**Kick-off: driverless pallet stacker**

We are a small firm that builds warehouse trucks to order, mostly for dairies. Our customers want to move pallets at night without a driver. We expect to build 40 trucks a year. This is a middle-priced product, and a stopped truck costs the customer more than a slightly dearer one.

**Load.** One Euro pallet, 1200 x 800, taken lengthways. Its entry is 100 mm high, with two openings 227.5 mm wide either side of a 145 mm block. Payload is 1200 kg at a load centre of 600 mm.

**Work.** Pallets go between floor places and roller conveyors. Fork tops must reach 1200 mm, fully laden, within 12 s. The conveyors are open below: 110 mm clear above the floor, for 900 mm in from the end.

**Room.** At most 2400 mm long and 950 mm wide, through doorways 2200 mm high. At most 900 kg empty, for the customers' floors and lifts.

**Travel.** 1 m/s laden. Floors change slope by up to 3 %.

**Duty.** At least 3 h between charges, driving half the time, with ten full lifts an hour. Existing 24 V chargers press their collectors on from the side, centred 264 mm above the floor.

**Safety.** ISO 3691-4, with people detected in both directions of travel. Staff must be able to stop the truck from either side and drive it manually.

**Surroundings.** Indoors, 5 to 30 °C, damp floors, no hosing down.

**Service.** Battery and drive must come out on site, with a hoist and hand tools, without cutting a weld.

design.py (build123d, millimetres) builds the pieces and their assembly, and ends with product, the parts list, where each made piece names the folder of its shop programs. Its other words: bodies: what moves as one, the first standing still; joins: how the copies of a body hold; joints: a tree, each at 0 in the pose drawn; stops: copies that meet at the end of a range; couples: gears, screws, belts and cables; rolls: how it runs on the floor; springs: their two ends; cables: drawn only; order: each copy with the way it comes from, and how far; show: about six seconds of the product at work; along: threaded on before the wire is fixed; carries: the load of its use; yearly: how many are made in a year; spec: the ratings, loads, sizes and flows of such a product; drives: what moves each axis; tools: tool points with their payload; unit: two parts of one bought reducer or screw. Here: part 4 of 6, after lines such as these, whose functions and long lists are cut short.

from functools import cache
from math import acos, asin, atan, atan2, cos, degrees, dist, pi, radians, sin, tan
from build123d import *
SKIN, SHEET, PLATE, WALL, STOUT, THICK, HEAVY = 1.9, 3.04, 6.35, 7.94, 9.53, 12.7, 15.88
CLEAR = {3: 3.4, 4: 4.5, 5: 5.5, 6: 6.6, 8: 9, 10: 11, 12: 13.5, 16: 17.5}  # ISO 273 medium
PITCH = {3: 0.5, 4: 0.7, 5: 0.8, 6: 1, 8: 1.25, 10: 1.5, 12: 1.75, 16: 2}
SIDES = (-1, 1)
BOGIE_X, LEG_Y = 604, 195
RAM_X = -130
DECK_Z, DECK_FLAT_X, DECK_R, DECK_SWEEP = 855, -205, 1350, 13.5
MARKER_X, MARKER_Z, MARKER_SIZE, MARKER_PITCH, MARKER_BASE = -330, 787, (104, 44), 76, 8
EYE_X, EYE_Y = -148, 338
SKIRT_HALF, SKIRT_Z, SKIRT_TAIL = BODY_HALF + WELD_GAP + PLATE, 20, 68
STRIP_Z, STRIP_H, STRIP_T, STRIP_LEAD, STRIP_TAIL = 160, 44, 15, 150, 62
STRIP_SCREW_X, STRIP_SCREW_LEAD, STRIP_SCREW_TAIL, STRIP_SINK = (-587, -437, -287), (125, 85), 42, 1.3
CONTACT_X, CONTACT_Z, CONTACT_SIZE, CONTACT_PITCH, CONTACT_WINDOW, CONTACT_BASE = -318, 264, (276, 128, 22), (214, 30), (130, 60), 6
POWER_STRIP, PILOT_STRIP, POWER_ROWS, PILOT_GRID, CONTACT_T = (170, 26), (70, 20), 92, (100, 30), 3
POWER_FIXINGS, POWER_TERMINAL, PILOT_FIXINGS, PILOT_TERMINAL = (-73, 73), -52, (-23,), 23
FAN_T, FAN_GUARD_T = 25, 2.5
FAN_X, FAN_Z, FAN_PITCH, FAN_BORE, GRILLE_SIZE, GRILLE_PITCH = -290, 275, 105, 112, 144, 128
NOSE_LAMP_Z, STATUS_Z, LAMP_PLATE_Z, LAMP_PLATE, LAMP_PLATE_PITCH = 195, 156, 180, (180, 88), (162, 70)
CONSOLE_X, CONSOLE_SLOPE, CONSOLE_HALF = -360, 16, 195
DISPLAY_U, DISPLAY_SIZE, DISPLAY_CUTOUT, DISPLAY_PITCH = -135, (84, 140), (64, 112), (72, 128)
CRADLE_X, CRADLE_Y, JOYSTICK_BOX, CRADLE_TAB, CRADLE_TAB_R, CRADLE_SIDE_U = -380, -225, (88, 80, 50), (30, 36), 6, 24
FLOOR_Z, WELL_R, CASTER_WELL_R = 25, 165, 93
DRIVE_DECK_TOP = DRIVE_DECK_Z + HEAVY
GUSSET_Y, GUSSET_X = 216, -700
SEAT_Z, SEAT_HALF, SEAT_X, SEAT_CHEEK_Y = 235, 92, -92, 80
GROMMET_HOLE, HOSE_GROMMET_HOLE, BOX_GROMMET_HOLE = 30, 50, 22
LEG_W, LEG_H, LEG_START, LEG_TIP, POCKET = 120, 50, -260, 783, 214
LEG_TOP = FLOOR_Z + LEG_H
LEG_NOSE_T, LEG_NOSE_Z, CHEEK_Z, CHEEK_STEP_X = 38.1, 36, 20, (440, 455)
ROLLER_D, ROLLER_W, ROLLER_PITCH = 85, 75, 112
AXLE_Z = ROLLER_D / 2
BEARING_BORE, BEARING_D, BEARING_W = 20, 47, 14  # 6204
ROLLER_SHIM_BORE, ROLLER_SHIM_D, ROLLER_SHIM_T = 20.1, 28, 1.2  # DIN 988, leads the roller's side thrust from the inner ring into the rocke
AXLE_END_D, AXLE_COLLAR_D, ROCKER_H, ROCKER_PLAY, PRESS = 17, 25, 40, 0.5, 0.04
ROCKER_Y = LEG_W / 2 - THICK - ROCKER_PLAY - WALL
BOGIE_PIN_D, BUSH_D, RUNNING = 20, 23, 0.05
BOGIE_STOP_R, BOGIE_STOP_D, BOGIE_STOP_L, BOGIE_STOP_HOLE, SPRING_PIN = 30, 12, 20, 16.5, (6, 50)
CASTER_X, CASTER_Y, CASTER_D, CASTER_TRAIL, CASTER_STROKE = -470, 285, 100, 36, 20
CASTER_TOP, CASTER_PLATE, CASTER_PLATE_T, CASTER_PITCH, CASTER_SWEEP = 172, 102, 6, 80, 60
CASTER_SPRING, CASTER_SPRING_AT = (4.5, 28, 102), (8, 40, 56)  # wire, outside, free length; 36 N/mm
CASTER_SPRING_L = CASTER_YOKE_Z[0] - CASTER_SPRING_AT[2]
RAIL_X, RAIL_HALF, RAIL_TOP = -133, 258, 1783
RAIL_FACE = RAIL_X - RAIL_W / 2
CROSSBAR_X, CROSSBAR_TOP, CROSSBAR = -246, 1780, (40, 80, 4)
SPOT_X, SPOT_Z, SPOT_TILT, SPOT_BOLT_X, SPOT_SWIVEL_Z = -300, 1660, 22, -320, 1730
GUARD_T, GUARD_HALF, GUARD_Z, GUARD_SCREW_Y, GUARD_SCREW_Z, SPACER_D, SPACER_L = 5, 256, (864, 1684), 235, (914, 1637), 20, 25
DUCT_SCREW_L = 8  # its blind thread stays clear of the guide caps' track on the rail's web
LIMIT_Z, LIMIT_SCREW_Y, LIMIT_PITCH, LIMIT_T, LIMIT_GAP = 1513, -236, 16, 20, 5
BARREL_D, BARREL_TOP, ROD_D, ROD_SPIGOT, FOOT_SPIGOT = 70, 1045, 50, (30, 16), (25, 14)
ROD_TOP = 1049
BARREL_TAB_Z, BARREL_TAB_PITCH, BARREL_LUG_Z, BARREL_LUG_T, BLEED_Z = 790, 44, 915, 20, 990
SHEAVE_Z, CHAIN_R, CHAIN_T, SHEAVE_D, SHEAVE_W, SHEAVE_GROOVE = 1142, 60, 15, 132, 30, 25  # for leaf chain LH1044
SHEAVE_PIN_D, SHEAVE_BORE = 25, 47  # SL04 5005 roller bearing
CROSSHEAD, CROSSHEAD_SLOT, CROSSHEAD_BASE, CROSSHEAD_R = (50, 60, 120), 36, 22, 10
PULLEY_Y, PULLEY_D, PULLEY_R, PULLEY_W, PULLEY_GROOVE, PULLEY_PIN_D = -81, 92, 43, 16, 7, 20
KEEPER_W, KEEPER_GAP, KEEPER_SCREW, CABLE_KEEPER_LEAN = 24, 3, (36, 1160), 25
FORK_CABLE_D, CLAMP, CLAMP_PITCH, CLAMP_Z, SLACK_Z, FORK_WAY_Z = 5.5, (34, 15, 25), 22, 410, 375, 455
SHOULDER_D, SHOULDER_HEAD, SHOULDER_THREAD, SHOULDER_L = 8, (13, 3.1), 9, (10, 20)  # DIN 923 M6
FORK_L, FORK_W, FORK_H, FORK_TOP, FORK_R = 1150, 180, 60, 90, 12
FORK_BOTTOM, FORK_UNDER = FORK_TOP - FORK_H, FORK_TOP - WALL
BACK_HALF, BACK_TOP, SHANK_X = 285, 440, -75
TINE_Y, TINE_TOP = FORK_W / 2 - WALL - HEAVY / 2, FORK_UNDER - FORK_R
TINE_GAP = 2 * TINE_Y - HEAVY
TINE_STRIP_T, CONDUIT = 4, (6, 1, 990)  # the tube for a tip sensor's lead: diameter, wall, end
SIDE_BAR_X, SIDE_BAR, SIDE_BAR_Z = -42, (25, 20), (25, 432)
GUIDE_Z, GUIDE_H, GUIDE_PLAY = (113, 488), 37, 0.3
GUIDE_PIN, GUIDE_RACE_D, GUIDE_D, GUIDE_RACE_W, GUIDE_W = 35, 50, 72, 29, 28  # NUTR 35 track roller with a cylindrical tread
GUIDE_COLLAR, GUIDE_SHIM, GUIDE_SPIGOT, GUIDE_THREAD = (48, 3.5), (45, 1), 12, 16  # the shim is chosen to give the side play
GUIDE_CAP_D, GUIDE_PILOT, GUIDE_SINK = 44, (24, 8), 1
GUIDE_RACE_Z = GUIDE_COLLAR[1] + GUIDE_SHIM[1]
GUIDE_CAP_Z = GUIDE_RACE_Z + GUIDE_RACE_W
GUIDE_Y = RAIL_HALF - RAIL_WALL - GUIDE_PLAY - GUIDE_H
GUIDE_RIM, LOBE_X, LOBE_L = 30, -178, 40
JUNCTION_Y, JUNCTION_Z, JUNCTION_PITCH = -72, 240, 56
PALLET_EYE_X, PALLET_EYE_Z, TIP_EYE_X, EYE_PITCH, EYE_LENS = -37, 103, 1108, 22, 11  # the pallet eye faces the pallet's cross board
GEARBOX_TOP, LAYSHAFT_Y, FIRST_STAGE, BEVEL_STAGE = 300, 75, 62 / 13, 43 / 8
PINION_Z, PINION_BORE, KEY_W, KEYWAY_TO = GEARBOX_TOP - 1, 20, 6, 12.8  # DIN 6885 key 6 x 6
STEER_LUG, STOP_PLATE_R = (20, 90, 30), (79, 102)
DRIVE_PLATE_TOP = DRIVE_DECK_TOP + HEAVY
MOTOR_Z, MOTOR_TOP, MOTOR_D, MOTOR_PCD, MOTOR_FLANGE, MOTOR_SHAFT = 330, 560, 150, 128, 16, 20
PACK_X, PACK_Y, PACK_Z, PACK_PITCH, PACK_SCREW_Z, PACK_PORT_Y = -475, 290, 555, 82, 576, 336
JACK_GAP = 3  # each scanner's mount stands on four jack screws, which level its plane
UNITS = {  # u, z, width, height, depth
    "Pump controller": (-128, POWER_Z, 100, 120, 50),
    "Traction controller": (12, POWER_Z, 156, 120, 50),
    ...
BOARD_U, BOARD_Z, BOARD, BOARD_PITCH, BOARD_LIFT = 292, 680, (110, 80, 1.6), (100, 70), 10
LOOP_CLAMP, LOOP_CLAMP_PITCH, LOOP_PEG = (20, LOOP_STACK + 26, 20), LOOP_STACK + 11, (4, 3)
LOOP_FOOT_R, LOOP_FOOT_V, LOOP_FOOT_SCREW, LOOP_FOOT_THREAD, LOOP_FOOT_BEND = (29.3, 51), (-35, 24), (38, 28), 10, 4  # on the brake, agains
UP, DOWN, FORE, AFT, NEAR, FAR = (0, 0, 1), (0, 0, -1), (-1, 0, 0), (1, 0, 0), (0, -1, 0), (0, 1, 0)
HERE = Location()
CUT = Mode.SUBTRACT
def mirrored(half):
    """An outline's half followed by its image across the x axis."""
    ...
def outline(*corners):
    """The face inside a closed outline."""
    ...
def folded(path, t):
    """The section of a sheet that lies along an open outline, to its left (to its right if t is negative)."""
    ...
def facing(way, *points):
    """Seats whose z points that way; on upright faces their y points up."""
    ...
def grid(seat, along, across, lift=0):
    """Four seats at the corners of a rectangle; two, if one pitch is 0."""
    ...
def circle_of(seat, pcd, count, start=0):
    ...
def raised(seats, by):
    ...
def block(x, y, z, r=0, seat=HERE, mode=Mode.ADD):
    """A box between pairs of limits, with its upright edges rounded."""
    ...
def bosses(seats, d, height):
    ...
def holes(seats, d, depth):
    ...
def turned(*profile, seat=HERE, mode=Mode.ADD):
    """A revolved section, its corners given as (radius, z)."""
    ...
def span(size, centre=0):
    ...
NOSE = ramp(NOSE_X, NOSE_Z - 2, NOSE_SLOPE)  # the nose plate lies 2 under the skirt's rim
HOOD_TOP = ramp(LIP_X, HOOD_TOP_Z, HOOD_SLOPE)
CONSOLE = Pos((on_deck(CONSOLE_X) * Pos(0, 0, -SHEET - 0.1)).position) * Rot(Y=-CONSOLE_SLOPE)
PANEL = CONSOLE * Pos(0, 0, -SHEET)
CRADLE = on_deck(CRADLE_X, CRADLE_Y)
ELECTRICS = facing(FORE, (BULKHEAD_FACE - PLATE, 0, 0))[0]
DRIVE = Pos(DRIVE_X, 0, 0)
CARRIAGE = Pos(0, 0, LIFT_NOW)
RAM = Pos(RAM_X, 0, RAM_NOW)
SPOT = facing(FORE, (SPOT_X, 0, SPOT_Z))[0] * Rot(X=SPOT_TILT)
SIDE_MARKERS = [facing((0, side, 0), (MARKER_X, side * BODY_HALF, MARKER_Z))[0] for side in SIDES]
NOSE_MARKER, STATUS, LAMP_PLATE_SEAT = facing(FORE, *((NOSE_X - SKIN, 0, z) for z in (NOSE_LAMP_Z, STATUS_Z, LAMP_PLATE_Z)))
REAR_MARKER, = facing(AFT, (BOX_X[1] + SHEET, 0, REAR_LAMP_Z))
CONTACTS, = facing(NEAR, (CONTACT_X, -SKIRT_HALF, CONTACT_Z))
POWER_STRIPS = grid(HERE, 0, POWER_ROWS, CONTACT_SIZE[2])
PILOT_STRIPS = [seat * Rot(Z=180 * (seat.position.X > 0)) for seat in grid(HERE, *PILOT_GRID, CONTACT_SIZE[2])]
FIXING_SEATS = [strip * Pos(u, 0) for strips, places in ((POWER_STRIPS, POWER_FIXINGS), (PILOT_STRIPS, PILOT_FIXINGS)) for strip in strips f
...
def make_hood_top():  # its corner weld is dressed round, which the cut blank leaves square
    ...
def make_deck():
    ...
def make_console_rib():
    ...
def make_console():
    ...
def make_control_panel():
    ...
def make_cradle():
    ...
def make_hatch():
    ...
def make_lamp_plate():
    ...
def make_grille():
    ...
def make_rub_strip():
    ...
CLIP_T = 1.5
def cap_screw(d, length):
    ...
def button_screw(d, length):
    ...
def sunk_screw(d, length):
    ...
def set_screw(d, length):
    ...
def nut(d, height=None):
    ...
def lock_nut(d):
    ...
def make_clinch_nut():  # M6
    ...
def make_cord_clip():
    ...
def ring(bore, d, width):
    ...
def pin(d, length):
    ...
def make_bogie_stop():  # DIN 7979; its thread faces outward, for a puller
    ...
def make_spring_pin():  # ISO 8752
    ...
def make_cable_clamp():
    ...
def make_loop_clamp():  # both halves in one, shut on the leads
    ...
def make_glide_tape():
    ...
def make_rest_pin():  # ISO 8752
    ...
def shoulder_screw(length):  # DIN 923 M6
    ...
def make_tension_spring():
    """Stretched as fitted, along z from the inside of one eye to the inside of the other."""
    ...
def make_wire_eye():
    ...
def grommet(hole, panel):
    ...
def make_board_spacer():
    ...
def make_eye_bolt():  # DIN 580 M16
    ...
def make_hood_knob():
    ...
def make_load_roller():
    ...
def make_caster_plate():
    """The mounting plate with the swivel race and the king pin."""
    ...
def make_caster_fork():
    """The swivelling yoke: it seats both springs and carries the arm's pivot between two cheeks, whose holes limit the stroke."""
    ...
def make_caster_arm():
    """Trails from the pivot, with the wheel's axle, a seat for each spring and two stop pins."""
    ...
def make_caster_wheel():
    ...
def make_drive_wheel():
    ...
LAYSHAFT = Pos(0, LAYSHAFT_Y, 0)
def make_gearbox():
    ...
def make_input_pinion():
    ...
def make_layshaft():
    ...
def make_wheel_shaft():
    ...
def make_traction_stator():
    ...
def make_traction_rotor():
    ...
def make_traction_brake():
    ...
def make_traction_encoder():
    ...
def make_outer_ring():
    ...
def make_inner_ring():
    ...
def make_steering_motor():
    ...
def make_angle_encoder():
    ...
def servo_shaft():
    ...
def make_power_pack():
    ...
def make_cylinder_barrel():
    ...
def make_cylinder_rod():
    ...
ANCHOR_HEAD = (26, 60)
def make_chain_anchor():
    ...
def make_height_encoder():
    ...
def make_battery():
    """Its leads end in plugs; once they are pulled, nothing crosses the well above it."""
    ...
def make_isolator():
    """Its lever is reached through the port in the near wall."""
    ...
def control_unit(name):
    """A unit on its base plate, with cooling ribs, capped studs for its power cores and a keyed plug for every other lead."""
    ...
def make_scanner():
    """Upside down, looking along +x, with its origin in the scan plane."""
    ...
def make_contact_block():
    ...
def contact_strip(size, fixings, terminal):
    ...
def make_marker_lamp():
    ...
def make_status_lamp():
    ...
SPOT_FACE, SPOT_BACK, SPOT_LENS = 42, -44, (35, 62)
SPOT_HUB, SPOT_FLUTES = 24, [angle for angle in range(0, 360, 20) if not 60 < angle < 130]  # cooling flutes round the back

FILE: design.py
def make_spot_lamp():
    with BuildPart() as lamp:
        for z, width, height in ((SPOT_BACK, 112, 58), (-22, 150, 94), (8, 162, 102), (SPOT_FACE, 148, 82)):
            with BuildSketch(Plane.XY.offset(z)):
                Ellipse(width / 2, height / 2)
        loft()
        for angle in SPOT_FLUTES:
            block((SPOT_HUB, 90), span(4), (SPOT_BACK, -18), seat=Rot(Z=angle), mode=CUT)
        block(span(30), (40, 68), (-22, 6), 4)
        holes(grid(HERE, 2 * SPOT_LENS[0], 0, SPOT_FACE), SPOT_LENS[1], 4)
    return lamp.part


def make_spot_bracket():
    """The lamp's swivel fork with its M8 stud; the origin is under the shelf."""
    drop = SPOT_Z + 52 - CROSSBAR_TOP + PLATE
    with BuildPart() as bracket:
        line = [(-18, drop), (-18, 0, 4), (18, 0, 4), (18, drop)]
        extrude(Plane.YZ * folded(line, -3), 17, both=True)
        bosses([HERE], 8, 20)
        for side in SIDES:
            swivel = facing((0, side, 0), (0, side * 18, SPOT_SWIVEL_Z - CROSSBAR_TOP + PLATE))
            bosses(swivel, 22, 2)
            bosses(swivel, 13, 8)
            holes(raised(swivel, 8), 6, 4)
    return bracket.part


def make_antenna():
    with BuildPart() as antenna:
        turned((0, -14), (8, -14), (8, 0), (40, 0), (40, 9, 3), (29, 12), (27, 42, 22), (0, 42))
    return antenna.part


def panel_device(*head):
    """A 22 mm control: its head above z = 0, its M22 x 1 barrel and contact block below."""
    with BuildPart() as device:
        turned((0, -34), (10, -34), (10, -16), (11, -16), (11, 0), *head)
    return device.part


def make_stop_button():
    return panel_device((15, 0), (15, 3), (10, 3), (10, 6), (17, 6), (17, 13, 3), (0, 16))


def make_push_button():
    return panel_device((14.5, 0), (14.5, 7), (11.5, 9), (11.5, 11), (0, 11))


def make_selector():
    with BuildPart() as selector:
        add(panel_device((17, 0), (17, 7), (14, 12), (0, 12)))
        block(span(34), span(8), (12, 26), 3)
    return selector.part


def make_key_switch():
    with BuildPart() as switch:
        add(panel_device((15, 0), (15, 10), (12, 14), (12, 34), (0, 34)))
        block(span(28), (34, 66), span(12), 8, Plane.XZ.location)
    return switch.part


def make_sounder():
    with BuildPart() as sounder:
        add(panel_device((22, 0), (22, 26, 4), (0, 26)))
        holes([Pos(0, 0, 26), *circle_of(Pos(0, 0, 26), 22, 6)], 7, 8)
    return sounder.part


def make_display():
    with BuildPart() as display:
        block(span(DISPLAY_SIZE[0]), span(DISPLAY_SIZE[1]), (0, 4), 5)
        block(span(DISPLAY_CUTOUT[0] - 1), span(DISPLAY_CUTOUT[1] - 1), (-26, 0), 3)
        block((-8, 28), span(84), (3, 4), mode=CUT)
        for k in range(4):
            block((-28, -16), span(16, 24 * (k - 1.5)), (4, 6), 3)
        holes(grid(HERE, *DISPLAY_PITCH, 4), CLEAR[3], 4)
    return display.part


def make_display_glass():
    with BuildPart() as glass:
        block((-8, 28), span(84), (3, 4))
    return glass.part


def make_joystick():
    length, width, height = JOYSTICK_BOX
    with BuildPart() as box:
        block(span(length), span(width), (0, height), 6)
        chamfer(box.faces().sort_by(Axis.Z)[0].edges(), 3)
        block(span(50, 12), span(50), (height, height + 6), 5)
        turned((0, 6), (22, 6), (22, 12), (16, 15), (18, 19), (12, 23), (13, 27), (6, 33), (5, 46), (10, 68), (9, 74, 3), (0, 74), seat=Pos(12, 0, height))
        bosses(facing(FORE, (-length / 2, -18, 22)), 18, 12)
        bosses([Pos(-30, -18, height)], 14, 4)  # enabling button
    return box.part


def make_fan():
    with BuildPart() as fan:
        block(span(120), span(120), (0, FAN_T), 6)
        holes([Pos(0, 0, FAN_T)], 114, FAN_T)
        bosses([HERE], 44, FAN_T)
        for strut in circle_of(HERE, 0, 4, 45):
            block((20, 59), span(5), (FAN_T - 4, FAN_T), seat=strut)
        for blade in circle_of(Pos(0, 0, 10), 0, 7):
            block((18, 54), span(22), span(1.5), seat=blade * Rot(X=35))
        holes(grid(HERE, FAN_PITCH, FAN_PITCH, FAN_T), CLEAR[4], FAN_T)
    return fan.part


def make_fan_guard():
    with BuildPart() as guard:
        with BuildSketch():
            RectangleRounded(120, 120, 6)
            for r in range(56, 15, -8):
                Circle(r, mode=CUT)
                Circle(r - 6)
            Rectangle(116, 4)
            Rectangle(4, 116)
        extrude(amount=FAN_GUARD_T)
        holes(grid(HERE, FAN_PITCH, FAN_PITCH, FAN_GUARD_T), CLEAR[4], FAN_GUARD_T)
    return guard.part


def make_limit_switch():
    with BuildPart() as switch:
        block((LIMIT_SCREW_Y - 10, -188), span(28, LIMIT_Z), (RAIL_FACE - LIMIT_T, RAIL_FACE), 2, Plane.YZ.location)
        bosses(facing(AFT, (RAIL_FACE, HEAVY / 2 - GUIDE_Y, LIMIT_Z)), 18, LOBE_X - LIMIT_GAP - RAIL_FACE)  # senses the lobe of the near guide plate
        holes(raised(LIMIT_SEATS, LIMIT_T), CLEAR[4], LIMIT_T)
    return switch.part


EYE_BODY = (20, 32, 20)


def make_photo_eye():
    with BuildPart() as eye:
        block(span(EYE_BODY[0]), span(EYE_BODY[1]), (0, EYE_BODY[2]), 2)
        bosses(facing(AFT, (EYE_BODY[0] / 2, 0, EYE_LENS)), 10, 3)
        holes(grid(HERE, 0, EYE_PITCH, EYE_BODY[2]), CLEAR[4], EYE_BODY[2])
    return eye.part


def make_junction_box():
    with BuildPart() as box:
        block(span(JUNCTION_PITCH + 14), span(60), (0, 4), 4)
        block(span(JUNCTION_PITCH - 14), span(60), (4, 34), 4)
        holes(grid(HERE, JUNCTION_PITCH, 0, 4), CLEAR[5], 4)
    return box.part


def make_pallet():  # EN 13698-1, its entry's roof at z = 0
    with BuildPart() as pallet:
        for x in (0, 527.5, 1055):
            block((x, x + 145), span(800), (0, 22))
            for y, width in ((-350, 100), (0, 145), (350, 100)):
                block((x, x + 145), span(width, y), (-78, 0))
        for y, width in ((-350, 100), (0, 145), (350, 100)):
            block((0, 1200), span(width, y), (-100, -78))
        for y, width in ((-327.5, 145), (-163.75, 100), (0, 145), (163.75, 100), (327.5, 145)):
            block((0, 1200), span(width, y), (22, 44))
        extrude(outline(*mirrored([(0, -383), (17, -400), (1183, -400), (1200, -383)])), 100, both=True, mode=Mode.INTERSECT)
    return pallet.part


def each(seats, piece, within=HERE):
    return [within * seat * piece for seat in seats]


def pair(y, x=0, z=0):
    return [Pos(x, side * y, z) for side in SIDES]


def unit_seat(name):
    return ELECTRICS * Pos(*UNITS[name][:2])


def under(seats, depth):
    """Seats on the far side of a wall, facing away from it."""
    return [seat * Pos(0, 0, -depth) * Rot(X=180) for seat in seats]


LOOP_NUT_SEATS = under(LOOP_CLAMP_SEATS[2:], LOOP_CLAMP[2] + SHEET)
CHEEKS = [bogie * place for bogie in BOGIES for place in pair(CHEEK_Y)]
ROCKERS = [bogie * Pos(0, y, 0) * Rot(X=90) for bogie in BOGIES for y in (-ROCKER_Y, ROCKER_Y + WALL)]
ROLLER_BEARINGS = [axle * Pos(0, 0, z) for axle in AXLES for z in (-ROLLER_W / 2, ROLLER_W / 2 - BEARING_W)]
ROLLER_SHIMS = [axle * Pos(0, 0, z) for axle in AXLES for z in (-ROLLER_W / 2 - ROLLER_SHIM_T, ROLLER_W / 2)]
BOGIE_STOPS = [facing((0, -side, 0), (BOGIE_X - BOGIE_STOP_R, bogie.position.Y + side * LEG_W / 2, AXLE_Z))[0] for bogie in BOGIES for side in SIDES]
BOGIE_PINS = [facing((0, side, 0), bogie.position)[0] for side, bogie in zip(SIDES, BOGIES)]
CASTER_SPRINGS = [caster * seat for caster in CASTERS for seat in CASTER_SPRING_SEATS]
SPRING_PINS = facing(UP, *((BOGIE_X, side * (LEG_Y - CHEEK_Y), LEG_TOP) for side in SIDES))
CLAMPS = [MAST_CLAMP, CARRIAGE * SHELF_CLAMP, SLIDE_CLAMP]
CLAMP_SEATS = [seat for clamp in CLAMPS for seat in grid(clamp, CLAMP_PITCH, 0, CLAMP[2])]
BOARD_SEAT = ELECTRICS * Pos(BOARD_U, BOARD_Z, BOARD_LIFT) * Rot(Z=180)
TINES = [fork * place for fork in pair(LEG_Y) for place in pair(TINE_Y)]
TIP_EYES = [fork * TIP_EYE for fork in pair(LEG_Y)]
EYES = [*TIP_EYES, PALLET_EYE]
DEVICES = [*STOPS, *BUTTONS, RESET, SELECTOR, START, KEY]
MARKER_SEATS = [seat for lamp in (*SIDE_MARKERS, NOSE_MARKER) for seat in grid(lamp, MARKER_PITCH, 0, MARKER_BASE)]

if __name__ == "__main__":
    marker, button = make_marker_lamp(), make_push_button()
    assembly = Compound(children=[
        HERE * make_floor(),  # Floor-1
        *each(pair(LEG_Y, z=FLOOR_Z), make_leg()),  # Leg
        *each(CHEEKS, make_leg_cheek()),  # Leg cheek
        *each(pair(LEG_Y, BOGIE_X + POCKET / 2, LEG_NOSE_Z), make_leg_nose()),  # Leg nose
        HERE * make_mast_wall(),  # Mast wall-1
        RAILS[0] * make_near_rail(),  # Near rail-1
        RAILS[1] * make_far_rail(),  # Far rail-1
        *each(SPACERS, make_guard_spacer()),  # Guard spacer
        *each(pair(SEAT_CHEEK_Y), make_seat_cheek()),  # Seat cheek
        HERE * make_cylinder_seat(),  # Cylinder seat-1
        HERE * make_battery_tray(),  # Battery tray-1
        HERE * make_bulkhead(),  # Bulkhead-1
        *each(pair(GUSSET_Y), make_drive_gusset()),  # Drive gusset
        *each([HERE, Rot(X=180)], make_caster_seat(), Pos(0, 0, CASTER_TOP + THICK / 2)),  # Caster seat
        HERE * make_drive_deck(),  # Drive deck-1
        HERE * make_near_wall(),  # Near wall-1
        HERE * make_far_wall(),  # Far wall-1
        *each([HERE, Rot(X=180)], make_top_cap(), Pos(0, 0, DECK_Z - HEAVY / 2)),  # Top cap
        HERE * make_skirt(),  # Skirt-1
        Pos(0, PLATE - SKIRT_HALF, 0) * make_skirt_filler(),  # Skirt filler-1
        NOSE * make_nose_plate(),  # Nose plate-1

        *each(AXLES, make_roller_axle()),  # Roller axle
        *each(ROLLER_BEARINGS, ring(BEARING_BORE, 28.6, BEARING_W)),  # Roller bearing inner
        *each(ROLLER_BEARINGS, ring(28.7, BEARING_D, BEARING_W)),  # Roller bearing outer
        *each(AXLES, make_load_roller()),  # Load roller
        *each(ROLLER_SHIMS, ring(ROLLER_SHIM_BORE, ROLLER_SHIM_D, ROLLER_SHIM_T)),  # Roller shim
        *each(ROCKERS, make_rocker()),  # Rocker
        *each(ROCKERS, ring(BOGIE_PIN_D, BUSH_D + PRESS, WALL)),  # Rocker bush
        *each(BOGIE_PINS, make_bogie_pin()),  # Bogie pin
        *each(SPRING_PINS, make_spring_pin()),  # Spring pin
        *each(BOGIE_STOPS, make_bogie_stop()),  # Bogie stop
        *each(CASTERS, make_caster_plate()),  # Caster plate
        *each(CASTERS, make_caster_fork()),  # Caster fork
        *each(CASTERS, make_caster_arm()),  # Caster arm
        *each(CASTER_SPRINGS, ring(CASTER_SPRING[1] - 2 * CASTER_SPRING[0], CASTER_SPRING[1], CASTER_SPRING_L)),  # Caster spring
        *each([caster * CASTER_AXLE for caster in CASTERS], make_caster_wheel()),  # Caster wheel
        *each(CASTER_SEATS, cap_screw(8, 16)),  # Caster screw

        DRIVE * make_drive_plate(),  # Drive plate-1
        *each(DRIVE_SEATS, cap_screw(12, 30), DRIVE),  # Drive bolt
        DRIVE * make_outer_ring(),  # Slewing outer ring-1
        DRIVE * make_inner_ring(),  # Slewing inner ring-1
        *each(PLAIN_OUTER_SEATS, cap_screw(8, 35), DRIVE),  # Outer ring screw
        *each(PLAIN_INNER_SEATS, cap_screw(8, 80), DRIVE),  # Inner ring screw
        DRIVE * Pos(LUG_X, 0, DRIVE_DECK_TOP) * make_steering_lug(),  # Steering lug-1
        *each(raised(LUG_SEATS, STEER_LUG[2]), cap_screw(8, 110), DRIVE),  # Lug screw
        DRIVE * Pos(0, 0, DRIVE_PLATE_TOP) * make_steering_stop(),  # Steering stop-1
        *each(raised(STOP_PLATE_SEATS, THICK), cap_screw(8, 45), DRIVE),  # Steering stop screw
        DRIVE * Pos(0, 0, GEARBOX_TOP) * make_ring_gear(),  # Ring gear-1
        DRIVE * make_gearbox(),  # Gearbox-1
        DRIVE * make_input_pinion(),  # Input pinion-1
        DRIVE * LAYSHAFT * make_layshaft(),  # Layshaft-1
        DRIVE * HUB * make_wheel_shaft(),  # Wheel shaft-1
        DRIVE * HUB * make_drive_wheel(),  # Drive wheel-1
        *each(STUD_SEATS, lock_nut(10), DRIVE),  # Wheel nut
        DRIVE * make_traction_stator(),  # Traction stator-1
        DRIVE * make_traction_rotor(),  # Traction rotor-1
        DRIVE * make_traction_brake(),  # Traction brake-1
        DRIVE * Pos(0, 0, MOTOR_TOP + 0.3) * ring(MOTOR_SHAFT, 80, 8.4),  # Brake disc-1
        DRIVE * make_traction_encoder(),  # Traction encoder-1
        *each(MOTOR_SEATS, cap_screw(8, 30), DRIVE),  # Motor screw
        DRIVE * SERVOS[0] * make_steering_motor(),  # Steering motor-1
        DRIVE * SERVOS[0] * servo_shaft(),  # Steering shaft-1
        DRIVE * SERVOS[1] * make_angle_encoder(),  # Angle encoder-1
        DRIVE * SERVOS[1] * servo_shaft(),  # Encoder shaft-1
        *each([servo * seat for servo in SERVOS for seat in SERVO_SEATS], cap_screw(6, 25), DRIVE),  # Flange screw
        *each(raised(SERVOS, PINION_Z), make_pinion(), DRIVE),  # Pinion
        *each(under(raised(SERVOS, PINION_Z), 0), ring(8.4, 24, 2), DRIVE),  # Pinion washer
        *each(under(raised(SERVOS, PINION_Z), 2), cap_screw(8, 16), DRIVE),  # Pinion screw
        HERE * make_hood_stay(),  # Hood stay-1
        *each(STAY_SEATS, cap_screw(8, 20), DRIVE),  # Stay screw
        DRIVE * LOOP * make_loop_rest(),  # Loop rest-1
        DRIVE * REST_PIN_SEAT * make_rest_pin(),  # Loop rest pin-1
        *each(REST_SEATS, cap_screw(6, 16), DRIVE),  # Loop rest screw
        DRIVE * LOOP * make_glide_tape(),  # Glide tape-1
        DRIVE * LOOP * make_loop_bracket(),  # Loop bracket-1
        *each(LOOP_FOOT_SEATS, cap_screw(5, 12), DRIVE),  # Loop bracket screw with thread lock
        *each(LOOP_CLAMPS, make_loop_clamp(), DRIVE),  # Loop clamp
        *each(LOOP_CLAMP_SEATS, cap_screw(4, 30), DRIVE),  # Loop clamp screw
        *each(LOOP_NUT_SEATS, lock_nut(4), DRIVE),  # Loop clamp nut

        Pos(PACK_X, PACK_Y, 0) * make_power_pack(),  # Power pack-1
        *each(PACK_SEATS, cap_screw(10, 25)),  # Pack screw
        Pos(RAM_X, 0, 0) * make_cylinder_barrel(),  # Cylinder barrel-1
        *each(BARREL_SEATS, cap_screw(8, 20)),  # Barrel screw
        RAM * make_cylinder_rod(),  # Cylinder rod-1
        RAM * make_crosshead(),  # Crosshead-1
        RAM * SPIGOT_SCREW * Pos(0, 0, (ROD_SPIGOT[0] - CROSSHEAD[0]) / 2 - 0.02 + 10) * set_screw(6, 10),  # Crosshead set screw-1
        RAM * PIN_SCREW * Pos(0, 0, SHEAVE_Z + SHEAVE_PIN_D / 2 - 0.015 + 10 - ROD_TOP - CROSSHEAD[2]) * set_screw(6, 10),  # Crosshead set screw-2
        RAM * SHEAVE * make_sheave(),  # Sheave-1
        RAM * SHEAVE * Pos(0, 0, -SHEAVE_W / 2) * ring(SHEAVE_PIN_D, 35, SHEAVE_W),  # Sheave bearing inner-1
        RAM * SHEAVE * Pos(0, 0, -SHEAVE_W / 2) * ring(35.1, SHEAVE_BORE, SHEAVE_W),  # Sheave bearing outer-1
        *each([Pos(0, 0, SHEAVE_W / 2), *under([HERE], SHEAVE_W / 2)], make_sheave_spacer(), RAM * SHEAVE),  # Sheave spacer
        RAM * SHEAVE * make_sheave_pin(),  # Sheave pin-1
        RAM * SHEAVE * Pos(0, 0, -PULLEY_Y) * make_cable_pulley(),  # Cable pulley-1
        RAM * SHEAVE * Pos(0, 0, PIN_END_Z) * Rot(Z=CABLE_KEEPER_LEAN) * make_cable_keeper(),  # Cable keeper-1
        RAM * SHEAVE * Pos(0, 0, PIN_END_Z + SHEET) * ring(8.4, 24, 2),  # Pulley washer-1
        RAM * SHEAVE * Pos(0, 0, PIN_END_Z + SHEET + 2) * cap_screw(8, 20),  # Pulley screw-1
        RAM * make_chain_keeper(),  # Chain keeper-1

        *each(raised(KEEPER_SEATS, SHEET), button_screw(5, 12), RAM),  # Keeper screw
        *each(ANCHORS, make_chain_anchor()),  # Chain anchor
        *each([*ANCHORS, *under(ANCHORS[:1], BARREL_LUG_T), *under(ANCHORS[1:], HEAVY)], nut(16)),  # Anchor nut
        HERE * make_height_encoder(),  # Height encoder-1
        *each(WIRE_SEATS, cap_screw(5, 12)),  # Height encoder screw
        CARRIAGE * WIRE_EYE * make_wire_eye(),  # Wire eye-1
        *each(CLAMPS, make_cable_clamp()),  # Cable clamp
        *each(CLAMP_SEATS, cap_screw(5, 30)),  # Clamp screw
        SLIDE * make_cable_slide(),  # Cable slide-1
        *each([*SLIDE_GUIDES, SLIDE_ANCHOR], shoulder_screw(SHOULDER_L[0])),  # Shoulder screw
        WALL_ANCHOR * shoulder_screw(SHOULDER_L[1]),  # Spring anchor-1
        TENSION_SPRING * make_tension_spring(),  # Tension spring-1

        CARRIAGE * make_fork_back(),  # Fork back-1
        *each(pair(LEG_Y), make_fork(), CARRIAGE),  # Fork
        *each(pair(LEG_Y), make_fork_nose(), CARRIAGE),  # Fork nose
        *each(TINES, make_fork_tine(), CARRIAGE),  # Fork tine
        *each([fork * place for fork in pair(LEG_Y) for place in pair((TINE_GAP + TINE_STRIP_T) / 2, z=TINE_TOP)], make_tine_strip(), CARRIAGE),  # Tine strip
        *each(pair(LEG_Y, z=FORK_UNDER), make_heel_plate(), CARRIAGE),  # Heel plate
        *each([place * Rot(Y=90) for place in pair(CONDUIT_Y, SHANK_X, CONDUIT_Z)], make_tip_conduit(), CARRIAGE),  # Tip conduit
        *each(pair(OUTER_TINE_FACE + SIDE_BAR[1] / 2, SIDE_BAR_X), make_side_bar(), CARRIAGE),  # Side bar
        *each(pair(GUIDE_Y - HEAVY / 2), make_guide_plate(), CARRIAGE),  # Guide plate
        CARRIAGE * make_chain_shelf(),  # Chain shelf-1
        CARRIAGE * make_carriage_cap(),  # Carriage cap-1
        *each(BACKREST_SEATS, button_screw(6, 8), CARRIAGE),  # Backrest screw
        *each(GUIDES, make_guide_stub(), CARRIAGE),  # Guide stub
        *each(raised(GUIDES, GUIDE_COLLAR[1]), ring(GUIDE_PIN, *GUIDE_SHIM), CARRIAGE),  # Guide shim
        *each(raised(GUIDES, GUIDE_RACE_Z), ring(GUIDE_PIN, GUIDE_RACE_D, GUIDE_RACE_W), CARRIAGE),  # Guide race
        *each(raised(GUIDES, GUIDE_RACE_Z + (GUIDE_RACE_W - GUIDE_W) / 2), ring(GUIDE_RACE_D + 0.1, GUIDE_D, GUIDE_W), CARRIAGE),  # Guide roller
        *each(raised(GUIDES, GUIDE_CAP_Z), make_guide_cap(), CARRIAGE),  # Guide cap
        *each(raised(GUIDES, GUIDE_H - GUIDE_SINK), sunk_screw(8, 25), CARRIAGE),  # Guide screw
        *each(EYES, make_photo_eye(), CARRIAGE),  # Photo eye
        *each([seat for eye in EYES for seat in grid(eye, 0, EYE_PITCH, EYE_BODY[2])], cap_screw(4, 25), CARRIAGE),  # Eye screw
        CARRIAGE * JUNCTION * make_junction_box(),  # Junction box-1
        *each(grid(JUNCTION, JUNCTION_PITCH, 0, 4), cap_screw(5, 12), CARRIAGE),  # Junction screw

        Pos(CROSSBAR_X + CROSSBAR[0] / 2, 0, CROSSBAR_TOP - CROSSBAR[1] / 2) * make_crossbar(),  # Crossbar-1
        *each(pair(RAIL_HALF + WALL / 2), make_end_plate()),  # End plate
        *each(pair(GUIDE_Y - 1.5 * HEAVY - 5), make_top_stop()),  # Top stop
        HERE * make_lamp_shelf(),  # Lamp shelf-1
        HERE * make_box_plate(),  # Box plate-1
        *each(HEAD_SEATS, cap_screw(10, 20)),  # Head screw
        HERE * make_box_floor(),  # Box floor-1
        HERE * make_box_hood(),  # Box hood-1
        HERE * make_box_back(),  # Box back-1
        *each(POST_SEATS, make_box_post()),  # Box post
        HERE * make_box_front(),  # Box front-1
        *each(raised(POST_SEATS, POST_L + SKIN), button_screw(5, 10)),  # Box front screw
        *each(under(BOX_SEATS, PLATE + STOUT + SHEET), make_clinch_nut()),  # Box nut
        *each(BOX_SEATS, cap_screw(6, 25)),  # Box screw
        ANTENNA * make_antenna(),  # Antenna-1
        under([ANTENNA], SKIN)[0] * nut(16, 8),  # Antenna nut-1
        REAR_MARKER * marker,  # Rear lamp-1
        *each(grid(REAR_MARKER, MARKER_PITCH, 0, MARKER_BASE), button_screw(4, 16)),  # Rear lamp screw
        *each(under(grid(REAR_MARKER, MARKER_PITCH, 0), SHEET), lock_nut(4)),  # Rear lamp nut
        SPOT * make_spot_lamp(),  # Spot lamp-1
        *each(grid(SPOT, 2 * SPOT_LENS[0], 0, SPOT_FACE - 4), pin(SPOT_LENS[1], 5)),  # Spot lens
        Pos(SPOT_BOLT_X, 0, CROSSBAR_TOP - PLATE) * make_spot_bracket(),  # Spot bracket-1
        Pos(SPOT_BOLT_X, 0, CROSSBAR_TOP) * lock_nut(8),  # Spot nut-1
        HERE * make_limit_switch(),  # Limit switch-1
        *each(raised(LIMIT_SEATS, LIMIT_T), cap_screw(4, 25)),  # Limit switch screw
        HERE * make_guard(),  # Guard-1
        *each(raised(SPACERS, SPACER_L + GUARD_T), ring(8.4, 24, 2)),  # Guard washer
        *each(raised(SPACERS, SPACER_L + GUARD_T + 2), button_screw(8, 16)),  # Guard screw
        HERE * make_cable_duct(),  # Cable duct-1
        *each(DUCT_SEATS, button_screw(5, DUCT_SCREW_L)),  # Duct screw
        *each([Pos(EYE_X, -EYE_Y, DECK_Z) * Rot(Z=90), Pos(EYE_X, EYE_Y, DECK_Z)], make_eye_bolt()),  # Eye bolt
        *each(CAP_SEATS, button_screw(5, 10)),  # Top cap screw

        ELECTRICS * make_electrical_plate(),  # Electrical plate-1
        *each(PLATE_SEATS, cap_screw(6, 14)),  # Plate screw
        unit_seat("Pump controller") * control_unit("Pump controller"),  # Pump controller-1
        unit_seat("Traction controller") * control_unit("Traction controller"),  # Traction controller-1
        unit_seat("Steering controller") * control_unit("Steering controller"),  # Steering controller-1
        unit_seat("Main contactor") * control_unit("Main contactor"),  # Main contactor-1
        unit_seat("Main fuse") * control_unit("Main fuse"),  # Main fuse-1
        unit_seat("Navigation computer") * control_unit("Navigation computer"),  # Navigation computer-1
        unit_seat("Safety controller") * control_unit("Safety controller"),  # Safety controller-1
        unit_seat("Converter") * control_unit("Converter"),  # Converter-1
        *each(UNIT_SEATS, cap_screw(5, 10), ELECTRICS),  # Unit screw
        *each(BOARD_SEATS, make_board_spacer(), ELECTRICS),  # Board spacer
        BOARD_SEAT * make_lamp_board(),  # Lamp board-1
        *each(raised(BOARD_SEATS, BOARD_LIFT + BOARD[2]), cap_screw(3, 6), ELECTRICS),  # Board screw
        *each(GROMMET_SEATS, grommet(GROMMET_HOLE, WALL)),  # Wall grommet
        HOSE_GROMMET * grommet(HOSE_GROMMET_HOLE, WALL),  # Hose grommet-1
        BOX_GROMMET * grommet(BOX_GROMMET_HOLE, PLATE),  # Box grommet-1
        HERE * make_battery(),  # Battery-1
        *each(BATTERY_SEATS, cap_screw(8, 16)),  # Battery screw
        HERE * make_isolator(),  # Isolator-1
        *each(ISOLATOR_SEATS, cap_screw(6, 12)),  # Isolator screw
        *each([FRONT_SCANNER, REAR_SCANNER], make_scanner()),  # Scanner
        *each(raised(SCANNER_SEATS, PLATE), cap_screw(5, 14), FRONT_SCANNER),  # Front scanner screw
        *each(raised(SCANNER_SEATS, PLATE), cap_screw(5, 14), REAR_SCANNER),  # Rear scanner screw
        SCANNER_MOUNT * make_scanner_plate(),  # Scanner plate-1
        *each(SCANNER_CLAMPS, cap_screw(6, 16)),  # Scanner plate screw
        *each(raised(JACK_SEATS, 12 - PLATE - JACK_GAP), set_screw(6, 12)),  # Jack screw
        HERE * make_scanner_bracket(),  # Scanner bracket-1
        *each(BRACKET_SEATS, cap_screw(8, 20)),  # Bracket screw
        FAN * make_fan(),  # Fan-1
        FAN * Pos(0, 0, FAN_T) * make_fan_guard(),  # Fan guard-1
        *each(grid(FAN, FAN_PITCH, FAN_PITCH, FAN_T + FAN_GUARD_T), cap_screw(4, 35)),  # Fan screw
        GRILLE * make_grille(),  # Grille-1
        *each(grid(GRILLE, GRILLE_PITCH, GRILLE_PITCH, SKIN), button_screw(5, 8)),  # Grille screw
        CONTACTS * make_contact_block(),  # Contact block-1
        *each(POWER_STRIPS, contact_strip(POWER_STRIP, POWER_FIXINGS, POWER_TERMINAL), CONTACTS),  # Power contact
        *each(PILOT_STRIPS, contact_strip(PILOT_STRIP, PILOT_FIXINGS, PILOT_TERMINAL), CONTACTS),  # Pilot contact
        *each(FIXING_SEATS, sunk_screw(3, 10), CONTACTS),  # Contact fixing
        *each(TERMINAL_SEATS, sunk_screw(5, 16), CONTACTS),  # Contact terminal
        *each(grid(CONTACTS, *CONTACT_PITCH, CONTACT_BASE), button_screw(6, 12)),  # Contact screw
        *each(SIDE_MARKERS, marker),  # Side lamp
        NOSE_MARKER * marker,  # Nose lamp-1
        *each(MARKER_SEATS, button_screw(4, 16)),  # Lamp screw
        LAMP_PLATE_SEAT * make_lamp_plate(),  # Lamp plate-1
        *each(grid(LAMP_PLATE_SEAT, *LAMP_PLATE_PITCH), button_screw(5, 8)),  # Lamp plate screw
        STATUS * make_status_lamp(),  # Status lamp-1
        NOSE * make_hatch(),  # Hatch-1
        *each(HATCH_SEATS, button_screw(6, 10)),  # Hatch screw
        HERE * make_rub_strip(),  # Rub strip-1
        *each(raised(STRIP_SEATS, -STRIP_SINK), sunk_screw(8, 30)),  # Strip screw
        *each(under(STRIP_BOLTS, STRIP_T + PLATE), lock_nut(8)),  # Strip nut

        HERE * make_hood_wall(),  # Hood wall-1
        HOOD_TOP * make_hood_top(),  # Hood top-1
        KNOB * make_hood_knob(),  # Hood knob-1
        HERE * make_deck(),  # Deck-1
        *each(pair(CONSOLE_HALF + SHEET / 2), make_console_rib()),  # Console rib
        CONSOLE * make_console(),  # Console-1
        CRADLE * make_cradle(),  # Cradle-1
        *each(under(DECK_SEATS, WALL + SHEET), make_clinch_nut()),  # Deck nut
        *each(DECK_SEATS, cap_screw(6, 16)),  # Deck screw
        *each(CONSOLE_STUDS, pin(4, 12)),  # Panel stud
        PANEL * make_control_panel(),  # Control panel-1
        CORD_CLIP * Pos(0, 0, SHEET) * make_cord_clip(),  # Cord clip-1
        *each([*raised(PANEL_STUDS, 2 * SHEET), CORD_CLIP * Pos(0, 0, SHEET + CLIP_T)], lock_nut(4)),  # Panel nut
        DISPLAY * make_display(),  # Display-1
        DISPLAY * make_display_glass(),  # Display glass-1
        *each(grid(DISPLAY, *DISPLAY_PITCH, 4), cap_screw(3, 8)),  # Display screw
        *each(STOPS, make_stop_button()),  # Stop button
        *each(BUTTONS, button),  # Function button
        RESET * button,  # Reset button-1
        START * button,  # Start button-1
        SELECTOR * make_selector(),  # Mode selector-1
        KEY * make_key_switch(),  # Key switch-1
        SOUNDER * make_sounder(),  # Sounder-1
        *each([*under(STOPS, SHEET + 0.07), *under(DEVICES[2:], SHEET), *under([SOUNDER], WALL)], ring(22, 28, 6)),  # Device ring
        CRADLE * Pos(0, 0, SHEET) * make_joystick(),  # Joystick-1

        CARRIAGE * Pos(1, 0, FORK_TOP) * make_pallet(),  # Pallet-1
    ])


def copies(name, count=1, first=1):
    return [f"{name}-{k}" for k in range(first, first + count)]


def one(*names):
    return [f"{name}-1" for name in names]


def point(seat, x=0, y=0, z=0):
    return [round(v, 3) for v in (seat * Pos(x, y, z)).position]


def axis(seat):
    return [round(v, 6) + 0 for v in Plane(seat).z_dir]


def thread(seat, d, start, end, male=False, pitch=None):
    return {"male": male, "d": d, "pitch": pitch or PITCH[d], "from": point(seat, z=start), "to": point(seat, z=end)}


def tapped(seats, d, skip, depth, within=HERE):
    return [thread(within * seat, d, -skip, -skip - depth) for seat in seats]


def made(material, finish, *names):
    return {name: {"folder": name.lower().replace(" ", "_"), "material": material, "finish": finish} for name in names}


def standard(size, *names):
    return {name: {"bought": size, "finish": "steel" if size.startswith("BEARING") else "zinc steel"} for name in names}


def bought(what, finish, grams, material="steel", **more):
    return {"bought": what, "finish": finish, "material": material, "grams": grams, **more}


YELLOW, BLUE, BLACK, GREY = "#f6cb0c paint", "#232a9c paint", "#1c1c1e paint", "#5c6066 paint"
S235, S355, DC01 = "mild steel S235", "structural steel S355", "steel DC01"
GEARBOX = "upright drive gearbox 25.6:1, helical and spiral bevel, 400 N m, 1100 kg wheel load"
TRACTION_MOTOR = "induction motor 24 V 1.3 kW 3545 rpm with 16 N m spring brake and a safety encoder with two outputs"
STEERING_MOTOR = "servo motor 24 V 400 W 3000 rpm with planetary gearbox 40:1 and a safety encoder with two outputs"
ANGLE_ENCODER = "absolute safety encoder 24 V, multiturn, two channels, PL d, on a bearing flange"
SLEWING_RING = "sealed four-point slewing bearing 160 x 262 x 37"
CYLINDER = "hydraulic plunger cylinder 50 x 640, 200 bar, with hose-burst valve"
CASTER = "spring-loaded swivel castor 100 x 40, polyurethane, 350 kg, {} stroke, with two compression springs {} x {} x {}".format(CASTER_STROKE, *CASTER_SPRING)
GUIDE = "sealed track roller bearing NUTR 35 X, 35 x 72 x 29, cylindrical, 60 kN static"
SHEAVE_BEARING = "sealed full-complement roller bearing SL04 5005, 25 x 47 x 30"
CONTACT_PAD = "charging contact pad 24 V 200 A with four pilot contacts"
SPOT_LAMP = "blue spot lamp 24 V 10 W with swivel bracket"
TERMINAL = "operator display 24 V 3 W with four keys, CAN"
M22 = [thread(HERE, 22, 0, -16, True, 1)]
SHOULDER_M6 = [thread(HERE, 6, 0, -SHOULDER_THREAD, True)]
SHAFT_END = [thread(HERE, 8, PINION_Z + 0.5, PINION_Z + 19.5)]

PIECES = {
    **made(S355, BLACK, "Floor"),
    **made(S355, YELLOW, "Near rail", "Far rail", "Guide stub"),
    **made(S355, YELLOW, "Leg", "Leg cheek", "Leg nose", "Mast wall", "Seat cheek", "Cylinder seat", "Battery tray", "Bulkhead",
           "Drive gusset", "Caster seat", "Drive deck", "Top cap", "Fork back", "Fork", "Fork nose", "Fork tine", "Tine strip", "Heel plate", "Guide plate", "Chain shelf", "Carriage cap", "Top stop", "Console"),
    **made(S235, YELLOW, "Guard spacer", "Near wall", "Far wall", "Skirt", "Skirt filler", "Nose plate", "Side bar", "Tip conduit", "Crossbar", "End plate", "Lamp shelf", "Box plate", "Cradle"),
    **made(DC01, YELLOW, "Deck", "Console rib", "Cable duct"),
    **made(DC01, BLUE, "Hood wall", "Hood top"),
    **made(DC01, BLACK, "Box floor", "Box hood", "Box back", "Box front", "Hatch", "Grille"),
    **made(S235, BLACK, "Box post", "Hood stay", "Scanner bracket", "Scanner plate", "Chain keeper", "Cable keeper"),
    **made(S355, "zinc steel", "Rocker", "Drive plate", "Steering lug", "Steering stop", "Cable slide"),
    **made(S235, "zinc steel", "Loop rest", "Loop bracket"),
    **made("steel C45", "blackened steel", "Crosshead", "Sheave", "Sheave spacer"),
    **made("alloy steel 42CrMo4", "blackened steel", "Ring gear", "Pinion", "Roller axle", "Sheave pin"),
    **made("alloy steel 42CrMo4", "zinc steel", "Bogie pin"),
    **made("phosphor bronze", "bronze", "Guide cap"),
    **made("acetal (POM)", "light grey plastic", "Cable pulley"),
    **made("PC", "clear", "Guard"),
    **made("PP", "black plastic", "Rub strip"),
    **made("stainless steel 304", "stainless steel", "Lamp plate"),
    **made("aluminium 5052-H32", "aluminium", "Electrical plate"),
    **made("aluminium 5052-H32", BLACK, "Control panel"),
    **made("FR4", "green plastic", "Lamp board"),

    **standard("BEARING 6204", "Roller bearing inner", "Roller bearing outer"),  # ordered as 6204-2RS, sealed on both sides
    **standard("ISO4762 M3x6", "Board screw"),
    **standard("ISO4762 M3x8", "Display screw"),
    **standard("ISO4762 M4x25", "Eye screw", "Limit switch screw"),
    **standard("ISO4762 M4x30", "Loop clamp screw"),
    **standard("ISO4762 M4x35", "Fan screw"),
    **standard("ISO4762 M5x10", "Unit screw"),
    **standard("ISO4762 M5x12", "Junction screw", "Height encoder screw", "Loop bracket screw with thread lock"),
    **standard("ISO4762 M5x14", "Front scanner screw", "Rear scanner screw"),
    **standard("ISO4762 M5x30", "Clamp screw"),
    **standard("ISO4762 M6x12", "Isolator screw"),
    **standard("ISO4762 M6x14", "Plate screw"),
    **standard("ISO4762 M6x16", "Deck screw", "Scanner plate screw", "Loop rest screw"),
    **standard("ISO4762 M6x25", "Flange screw", "Box screw"),
    **standard("ISO4762 M8x16", "Pinion screw", "Battery screw", "Caster screw"),
    **standard("ISO4762 M8x20", "Stay screw", "Barrel screw", "Bracket screw", "Pulley screw"),
    **standard("ISO4762 M8x30", "Motor screw"),
    **standard("ISO4762 M8x35", "Outer ring screw"),
    **standard("ISO4762 M8x45", "Steering stop screw"),
    **standard("ISO4762 M8x80", "Inner ring screw"),
    **standard("ISO4762 M8x110", "Lug screw"),
    **standard("ISO4762 M10x20", "Head screw"),
    **standard("ISO4762 M10x25", "Pack screw"),
    **standard("ISO4762 M12x30", "Drive bolt"),
    **standard("ISO7380 M4x16", "Lamp screw", "Rear lamp screw"),
    **standard("ISO7380 M5x8", "Grille screw", "Lamp plate screw", "Duct screw"),
    **standard("ISO7380 M5x10", "Box front screw", "Top cap screw"),
    **standard("ISO7380 M5x12", "Keeper screw"),
    **standard("ISO7380 M6x8", "Backrest screw"),
    **standard("ISO7380 M6x10", "Hatch screw"),
    **standard("ISO7380 M6x12", "Contact screw"),
    **standard("ISO7380 M8x16", "Guard screw"),
    **standard("ISO10642 M8x25", "Guide screw"),
    **standard("ISO10642 M8x30", "Strip screw"),
    **standard("ISO4026 M6x10", "Crosshead set screw"),
    **standard("ISO4026 M6x12", "Jack screw"),
    **standard("STUD M4x12", "Panel stud"),
    **standard("CLINCH M6", "Box nut", "Deck nut"),
    **standard("ISO10511 M4", "Panel nut", "Rear lamp nut", "Loop clamp nut"),
    **standard("ISO7040 M8", "Spot nut", "Strip nut"),
    **standard("ISO7040 M10", "Wheel nut"),
    **standard("ISO4032 M16", "Anchor nut"),
    **standard("ISO4035 M16x1.5", "Antenna nut"),
    "Pinion washer": bought("washer ISO 7093 8.4 x 24 x 2", "zinc steel", 6),
    "Pulley washer": bought("washer ISO 7093 8.4 x 24 x 2", "zinc steel", 6),
    "Guard washer": bought("washer ISO 7093 8.4 x 24 x 2", "zinc steel", 6),
    "Bogie stop": bought("dowel pin DIN 7979 12 x 20 with M6 puller thread", "steel", 16),
    "Spring pin": bought("spring pin ISO 8752 6 x 50", "blackened steel", 7),
    "Cable clamp": bought("block clamp for a 5.5 cable", "black plastic", 12, "PA6"),
    "Loop clamp": bought("split block clamp with locating peg, for six cables: 3 x 12, 2 x 6 and 5", "black plastic", 26, "PA6"),
    "Glide tape": bought("self-adhesive glide tape 0.5 x 40", "white plastic", 4, "PA6"),
    "Loop rest pin": bought("spring pin ISO 8752 4 x 16", "blackened steel", 1),
    "Shoulder screw": bought("shoulder screw DIN 923 M6 x 10", "zinc steel", 9, threads=SHOULDER_M6),
    "Spring anchor": bought("shoulder screw DIN 923 M6 x 20", "zinc steel", 13, threads=SHOULDER_M6),
    "Tension spring": bought("extension spring 1 x 12 x 51 with two eyes, 30 coils, 0.25 N/mm", "stainless steel", 7, "spring steel"),
    "Wire eye": bought("swivel eye M6 for a draw wire", "stainless steel", 8, threads=[thread(HERE, 6, 0, -7, True)]),
    "Cord clip": bought("rubber-lined cable clamp DIN 3016, 10 x 12", "zinc steel", 6),
    "Wall grommet": bought("snap-in grommet for a 30 hole, 25 bore", "black rubber", 4, "rubber"),
    "Hose grommet": bought("snap-in grommet for a 50 hole, 45 bore", "black rubber", 7, "rubber"),
    "Box grommet": bought("snap-in grommet for a 22 hole, 17 bore", "black rubber", 3, "rubber"),
    "Roller shim": bought("shim washer DIN 988 20 x 28 x 1.2", "steel", 3),
    "Rocker bush": bought("wrapped bronze bush 20 x 23 x 8", "bronze", 7, "bronze"),
    "Board spacer": bought("hexagon spacer M3 x 10, male and female", "brass", 2, "brass", threads=[thread(HERE, 3, 0, -6, True), thread(HERE, 3, BOARD_LIFT, BOARD_LIFT - 7)]),
    "Eye bolt": bought("eye bolt DIN 580 M16", "zinc steel", 280, threads=[thread(HERE, 16, 0, -27, True)]),
    "Hood knob": bought("fluted knob 30 with stud M6 x 10", "black plastic", 20, "PA6", threads=[thread(HERE, 6, 0, -10, True)]),
    "Device ring": bought("fixing ring M22 x 1", "black plastic", 3, "PA6", threads=[thread(HERE, 22, 0, 6, pitch=1)]),

    "Load roller": bought("load roller 85 x 75, polyurethane on a steel hub, 700 kg", "#4a3526 plastic", 1200),
    "Caster plate": bought(CASTER, "zinc steel", 950),
    "Caster fork": bought(CASTER, "zinc steel", 700),
    "Caster arm": bought(CASTER, "zinc steel", 480),
    "Caster spring": bought(CASTER, "blackened steel", 100, "spring steel"),
    "Caster wheel": bought(CASTER, "#4a3526 plastic", 750),
    "Drive wheel": bought("drive wheel 230 x 70, polyurethane on cast iron, 1100 kg", "#4a3526 plastic", 7500),
    "Gearbox": bought(GEARBOX, GREY, 21000, "cast iron", threads=[*tapped(INNER_RING_SEATS, 8, DRIVE_DECK_TOP - GEARBOX_TOP, 21), *tapped(MOTOR_SEATS, 8, MOTOR_FLANGE, 18)]),
    "Input pinion": bought(GEARBOX, "steel", 380),
    "Layshaft": bought(GEARBOX, "steel", 2200),
    "Wheel shaft": bought(GEARBOX, "steel", 3900, threads=[thread(HUB.inverse() * seat, 10, -4, 13, True) for seat in STUD_SEATS]),
    "Traction stator": bought(TRACTION_MOTOR, BLACK, 11000),
    "Traction rotor": bought(TRACTION_MOTOR, "steel", 5500),
    "Traction brake": bought(TRACTION_MOTOR, "zinc steel", 2100, threads=tapped(LOOP_FOOT_SEATS, 5, SHEET, LOOP_FOOT_THREAD)),
    "Brake disc": bought(TRACTION_MOTOR, "dark grey plastic", 150),
    "Traction encoder": bought(TRACTION_MOTOR, "aluminium", 200, "aluminium"),
    "Slewing outer ring": bought(SLEWING_RING, "steel", 5600, threads=tapped(OUTER_RING_SEATS, 8, HEAVY, 24)),
    "Slewing inner ring": bought(SLEWING_RING, "steel", 4600),
    "Steering motor": bought(STEERING_MOTOR, BLACK, 5200),
    "Steering shaft": bought(STEERING_MOTOR, "steel", 230, threads=SHAFT_END),
    "Angle encoder": bought(ANGLE_ENCODER, "aluminium", 700, "aluminium"),
    "Encoder shaft": bought(ANGLE_ENCODER, "steel", 230, threads=SHAFT_END),
    "Power pack": bought("hydraulic power pack 24 V 2.2 kW, 7 l/min, 3 l tank, with 160 bar relief valve, check valve, proportional lowering valve and pressure switch", BLACK, 18500,
                         threads=tapped(PACK_SEATS, 10, WALL, 22, Pos(-PACK_X, -PACK_Y, 0))),
    "Cylinder barrel": bought(CYLINDER, BLACK, 10500, threads=tapped(BARREL_SEATS, 8, WALL, 16, Pos(-RAM_X, 0, 0))),
    "Cylinder rod": bought(CYLINDER, "chrome", 11900),
    "Sheave bearing inner": bought(SHEAVE_BEARING, "steel", 90),

    "Sheave bearing outer": bought(SHEAVE_BEARING, "steel", 150),
    "Chain anchor": bought("chain anchor M16 with pin, for leaf chain LH1044", "blackened steel", 230, threads=[thread(HERE, 16, ANCHOR_HEAD[0], -42, True)]),
    "Guide shim": bought("shim washer DIN 988 35 x 45 x 1", "steel", 5),
    "Guide race": bought(GUIDE, "steel", 190),
    "Guide roller": bought(GUIDE, "steel", 440),
    "Height encoder": bought("draw-wire safety encoder 24 V, 1.5 m, absolute", "aluminium", 650, "aluminium"),

    "Battery": bought("lithium iron phosphate battery 24 V 180 Ah, 540 A for 10 s, with management board on CAN, protection, thermistors, 355 A fuse, charge relay and plug connectors", GREY, 58000),
    "Isolator": bought("battery isolator switch 48 V 400 A, 800 A for 10 s, lockable, with a 10 A fused outlet", "black plastic", 450, "PA6"),
    "Pump controller": bought("pump motor controller 24 V 200 A with key input, precharge, valve output and safe enable, CAN", "dark grey plastic", 900, "aluminium"),
    "Traction controller": bought("induction motor controller 24 V 350 A with key input, precharge and safe torque off, CAN", "dark grey plastic", 1700, "aluminium"),
    "Steering controller": bought("steering controller 24 V 50 A with key input, precharge and safe torque off, CAN", "dark grey plastic", 700, "aluminium"),
    "Main contactor": bought("safety contactor 24 V 400 A, 800 A for 10 s, with mirror contacts", "black plastic", 900, "PA6"),
    "Main fuse": bought("fuse block 48 V with fuses of 250, 150 and 50 A and a minus bar", "black plastic", 550, "PA6"),
    "Navigation computer": bought("navigation computer 24 V 15 W with gyro, Ethernet, wireless LAN, CAN and RS-485", "aluminium", 900, "aluminium"),
    "Safety controller": bought("safety controller 24 V 8 W with drive monitor and 2 A brake output", "#e8c020 plastic", 600, "PC"),
    "Converter": bought("DC-DC converter 24 V 150 W, isolated, with fused outputs and a fused loop-through of its input", "aluminium", 500, "aluminium"),
    "Scanner": bought("safety laser scanner 270 degrees, 24 V 8 W, with range data on Ethernet", "black plastic", 1200, "aluminium", threads=tapped(SCANNER_SEATS, 5, 0, 9)),
    "Fan": bought("fan 120 x 25, 24 V 4 W", "black plastic", 160, "PBT"),
    "Fan guard": bought("finger guard for a 120 fan", "black plastic", 22, "PA6"),
    "Contact block": bought(CONTACT_PAD, "black plastic", 700, "PA6"),
    "Power contact": bought(CONTACT_PAD, "copper", 120, "copper"),
    "Pilot contact": bought(CONTACT_PAD, "copper", 37, "copper"),
    "Contact fixing": bought(CONTACT_PAD, "zinc steel", 1),
    "Contact terminal": bought(CONTACT_PAD, "zinc steel", 3),
    "Side lamp": bought("oval LED lamp 24 V 1 W, amber", "#ff9a14 plastic", 45, "PC"),
    "Nose lamp": bought("oval LED lamp 24 V 1 W, white", "white plastic", 45, "PC"),
    "Rear lamp": bought("oval LED lamp 24 V 1 W, red", "#d01818 plastic", 45, "PC"),
    "Status lamp": bought("snap-in LED indicator 24 V 0.5 W, red and green", "black plastic", 6, "PA6"),
    "Spot lamp": bought(SPOT_LAMP, BLACK, 650, "aluminium"),
    "Spot lens": bought(SPOT_LAMP, "#dfe6ff plastic", 18, "PC"),
    "Spot bracket": bought(SPOT_LAMP, BLACK, 130, threads=[thread(HERE, 8, 0, 20, True)]),
    "Antenna": bought("dome antenna 2.4 and 5 GHz", "white plastic", 120, "ASA", threads=[thread(HERE, 16, 0, -14, True, 1.5)]),
    "Limit switch": bought("inductive proximity switch 24 V, 8 mm range", "black plastic", 60, "PBT"),
    "Photo eye": bought("photoelectric sensor 24 V 1 W", "black plastic", 20, "ABS"),
    "Junction box": bought("sensor junction box 24 V, four ports", "black plastic", 110, "PA6"),
    "Display": bought(TERMINAL, "black plastic", 210, "PC"),
    "Display glass": bought(TERMINAL, "#9fb4e6 plastic", 8, "glass"),
    "Stop button": bought("emergency stop button 22 mm, two break contacts, 24 V 2 A", "#c8202a plastic", 45, "PA6", threads=M22),
    "Function button": bought("push button 22 mm, 24 V 2 A, white", "white plastic", 25, "PA6", threads=M22),
    "Reset button": bought("push button 22 mm, 24 V 2 A, red", "#c8202a plastic", 25, "PA6", threads=M22),
    "Start button": bought("push button 22 mm, 24 V 2 A, green", "#1f9a48 plastic", 25, "PA6", threads=M22),
    "Mode selector": bought("selector switch 22 mm, 24 V 2 A", "black plastic", 35, "PA6", threads=M22),
    "Key switch": bought("key switch 22 mm with key, 24 V 10 A", "black plastic", 70, "PA6", threads=M22),
    "Sounder": bought("warning buzzer 22 mm, 24 V 100 mA, 100 dB at 1 m", "black plastic", 60, "PC", threads=M22),
    "Joystick": bought("hand control with two-axis joystick, 24 V, CAN", "black plastic", 450, "ABS"),
    "Pallet": bought("Euro pallet 1200 x 800", "pine", 22000, "pine", prop=True),
}

BODIES = {
    "chassis": one("Floor"),
    "steered unit": [*one("Slewing inner ring", "Ring gear", "Gearbox", "Traction stator", "Traction brake", "Traction encoder", "Steering lug"),
                     *copies("Inner ring screw", 6), *copies("Lug screw", 2), *copies("Motor screw", 4),
                     "Loop bracket-1", *copies("Loop bracket screw with thread lock", 2), "Loop clamp-2", *copies("Loop clamp screw", 2, 3), *copies("Loop clamp nut", 2)],
    "drive wheel": [*one("Wheel shaft", "Drive wheel"), *copies("Wheel nut", 5)],
    "layshaft": one("Layshaft"),
    "traction rotor": one("Traction rotor", "Input pinion", "Brake disc"),
    "steering pinion": one("Steering shaft", "Pinion", "Pinion washer", "Pinion screw"),
    "encoder pinion": ["Encoder shaft-1", "Pinion-2", "Pinion washer-2", "Pinion screw-2"],
    "ram": [*one("Cylinder rod", "Crosshead", "Sheave bearing inner", "Sheave pin", "Pulley washer", "Pulley screw", "Chain keeper", "Cable keeper"),
            *copies("Crosshead set screw", 2), *copies("Sheave spacer", 2), *copies("Keeper screw", 4)],
    "sheave": one("Sheave", "Sheave bearing outer"),
    "cable pulley": one("Cable pulley"),
    "cable slide": ["Cable slide-1", "Shoulder screw-3", "Cable clamp-3", *copies("Clamp screw", 2, 5)],
    "carriage": [*one("Fork back", "Chain shelf", "Carriage cap", "Junction box", "Wire eye", "Pallet"),
                 *(c for name in ("Fork", "Fork nose", "Heel plate", "Tip conduit", "Side bar", "Guide plate", "Junction screw") for c in copies(name, 2)),
                 *(c for name in ("Fork tine", "Tine strip", "Guide stub", "Guide shim", "Guide race", "Guide cap", "Guide screw", "Backrest screw") for c in copies(name, 4)), *copies("Photo eye", 3), *copies("Eye screw", 6),
                 "Chain anchor-2", "Anchor nut-2", "Anchor nut-4", "Cable clamp-2", *copies("Clamp screw", 2, 3)],
    **{f"guide roller {k}": [f"Guide roller-{k}"] for k in range(1, 5)},
    **{f"bogie {k}": [*(c for name in ("Rocker", "Rocker bush", "Roller axle") for c in copies(name, 2, 2 * k - 1)), *(c for name in ("Roller bearing inner", "Roller shim") for c in copies(name, 4, 4 * k - 3))] for k in (1, 2)},
    **{f"load roller {k}": [f"Load roller-{k}", *copies("Roller bearing outer", 2, 2 * k - 1)] for k in range(1, 5)},
    **{f"caster {k}": [f"Caster fork-{k}", *copies("Caster spring", 2, 2 * k - 1)] for k in (1, 2)},
    **{f"caster arm {k}": [f"Caster arm-{k}"] for k in (1, 2)},
    **{f"caster wheel {k}": [f"Caster wheel-{k}"] for k in (1, 2)},
}


def joined(how, first, *others):
    return [[first, other, how] for other in others]


RAIL_COPIES, WALL_COPIES = one("Near rail", "Far rail"), one("Near wall", "Far wall")
# Welds are MAG fillets, stitched on sheet. Fork and heel plate are welded right through to the fork back, and the toe on the fork's top is ground.
# Each leg cheek is welded along both grooves of its lap and across the leg's end, and ground flush: under 30 MPa in the seams and 60 in the cheek at the rated load.
# Screws and set screws on the drive, the scanner mounts, the crosshead and the carriage are set with threadlocker.
JOINS = [
    *joined("weld", "Floor-1", *copies("Leg", 2), "Mast wall-1", *copies("Seat cheek", 2), *WALL_COPIES, "Skirt-1"),
    *(j for k in range(4) for j in joined("weld", f"Leg cheek-{k + 1}", f"Leg-{k // 2 + 1}", f"Leg nose-{k // 2 + 1}")),
    *(j for k, rail_copy in enumerate(RAIL_COPIES) for j in joined("weld", rail_copy, f"Leg-{k + 1}", "Mast wall-1", WALL_COPIES[k], f"Top cap-{k + 1}", *copies("Guard spacer", 2, 2 * k + 1))),
    *joined("weld", "Mast wall-1", *copies("Leg", 2), *copies("Seat cheek", 2), "Cylinder seat-1", "Battery tray-1", *WALL_COPIES, *copies("Top cap", 2)),
    *joined("weld", "Cylinder seat-1", *copies("Seat cheek", 2)),
    *joined("weld", "Bulkhead-1", "Battery tray-1", "Drive deck-1", *copies("Drive gusset", 2), *WALL_COPIES),
    *joined("weld", "Drive deck-1", *copies("Drive gusset", 2), *WALL_COPIES),
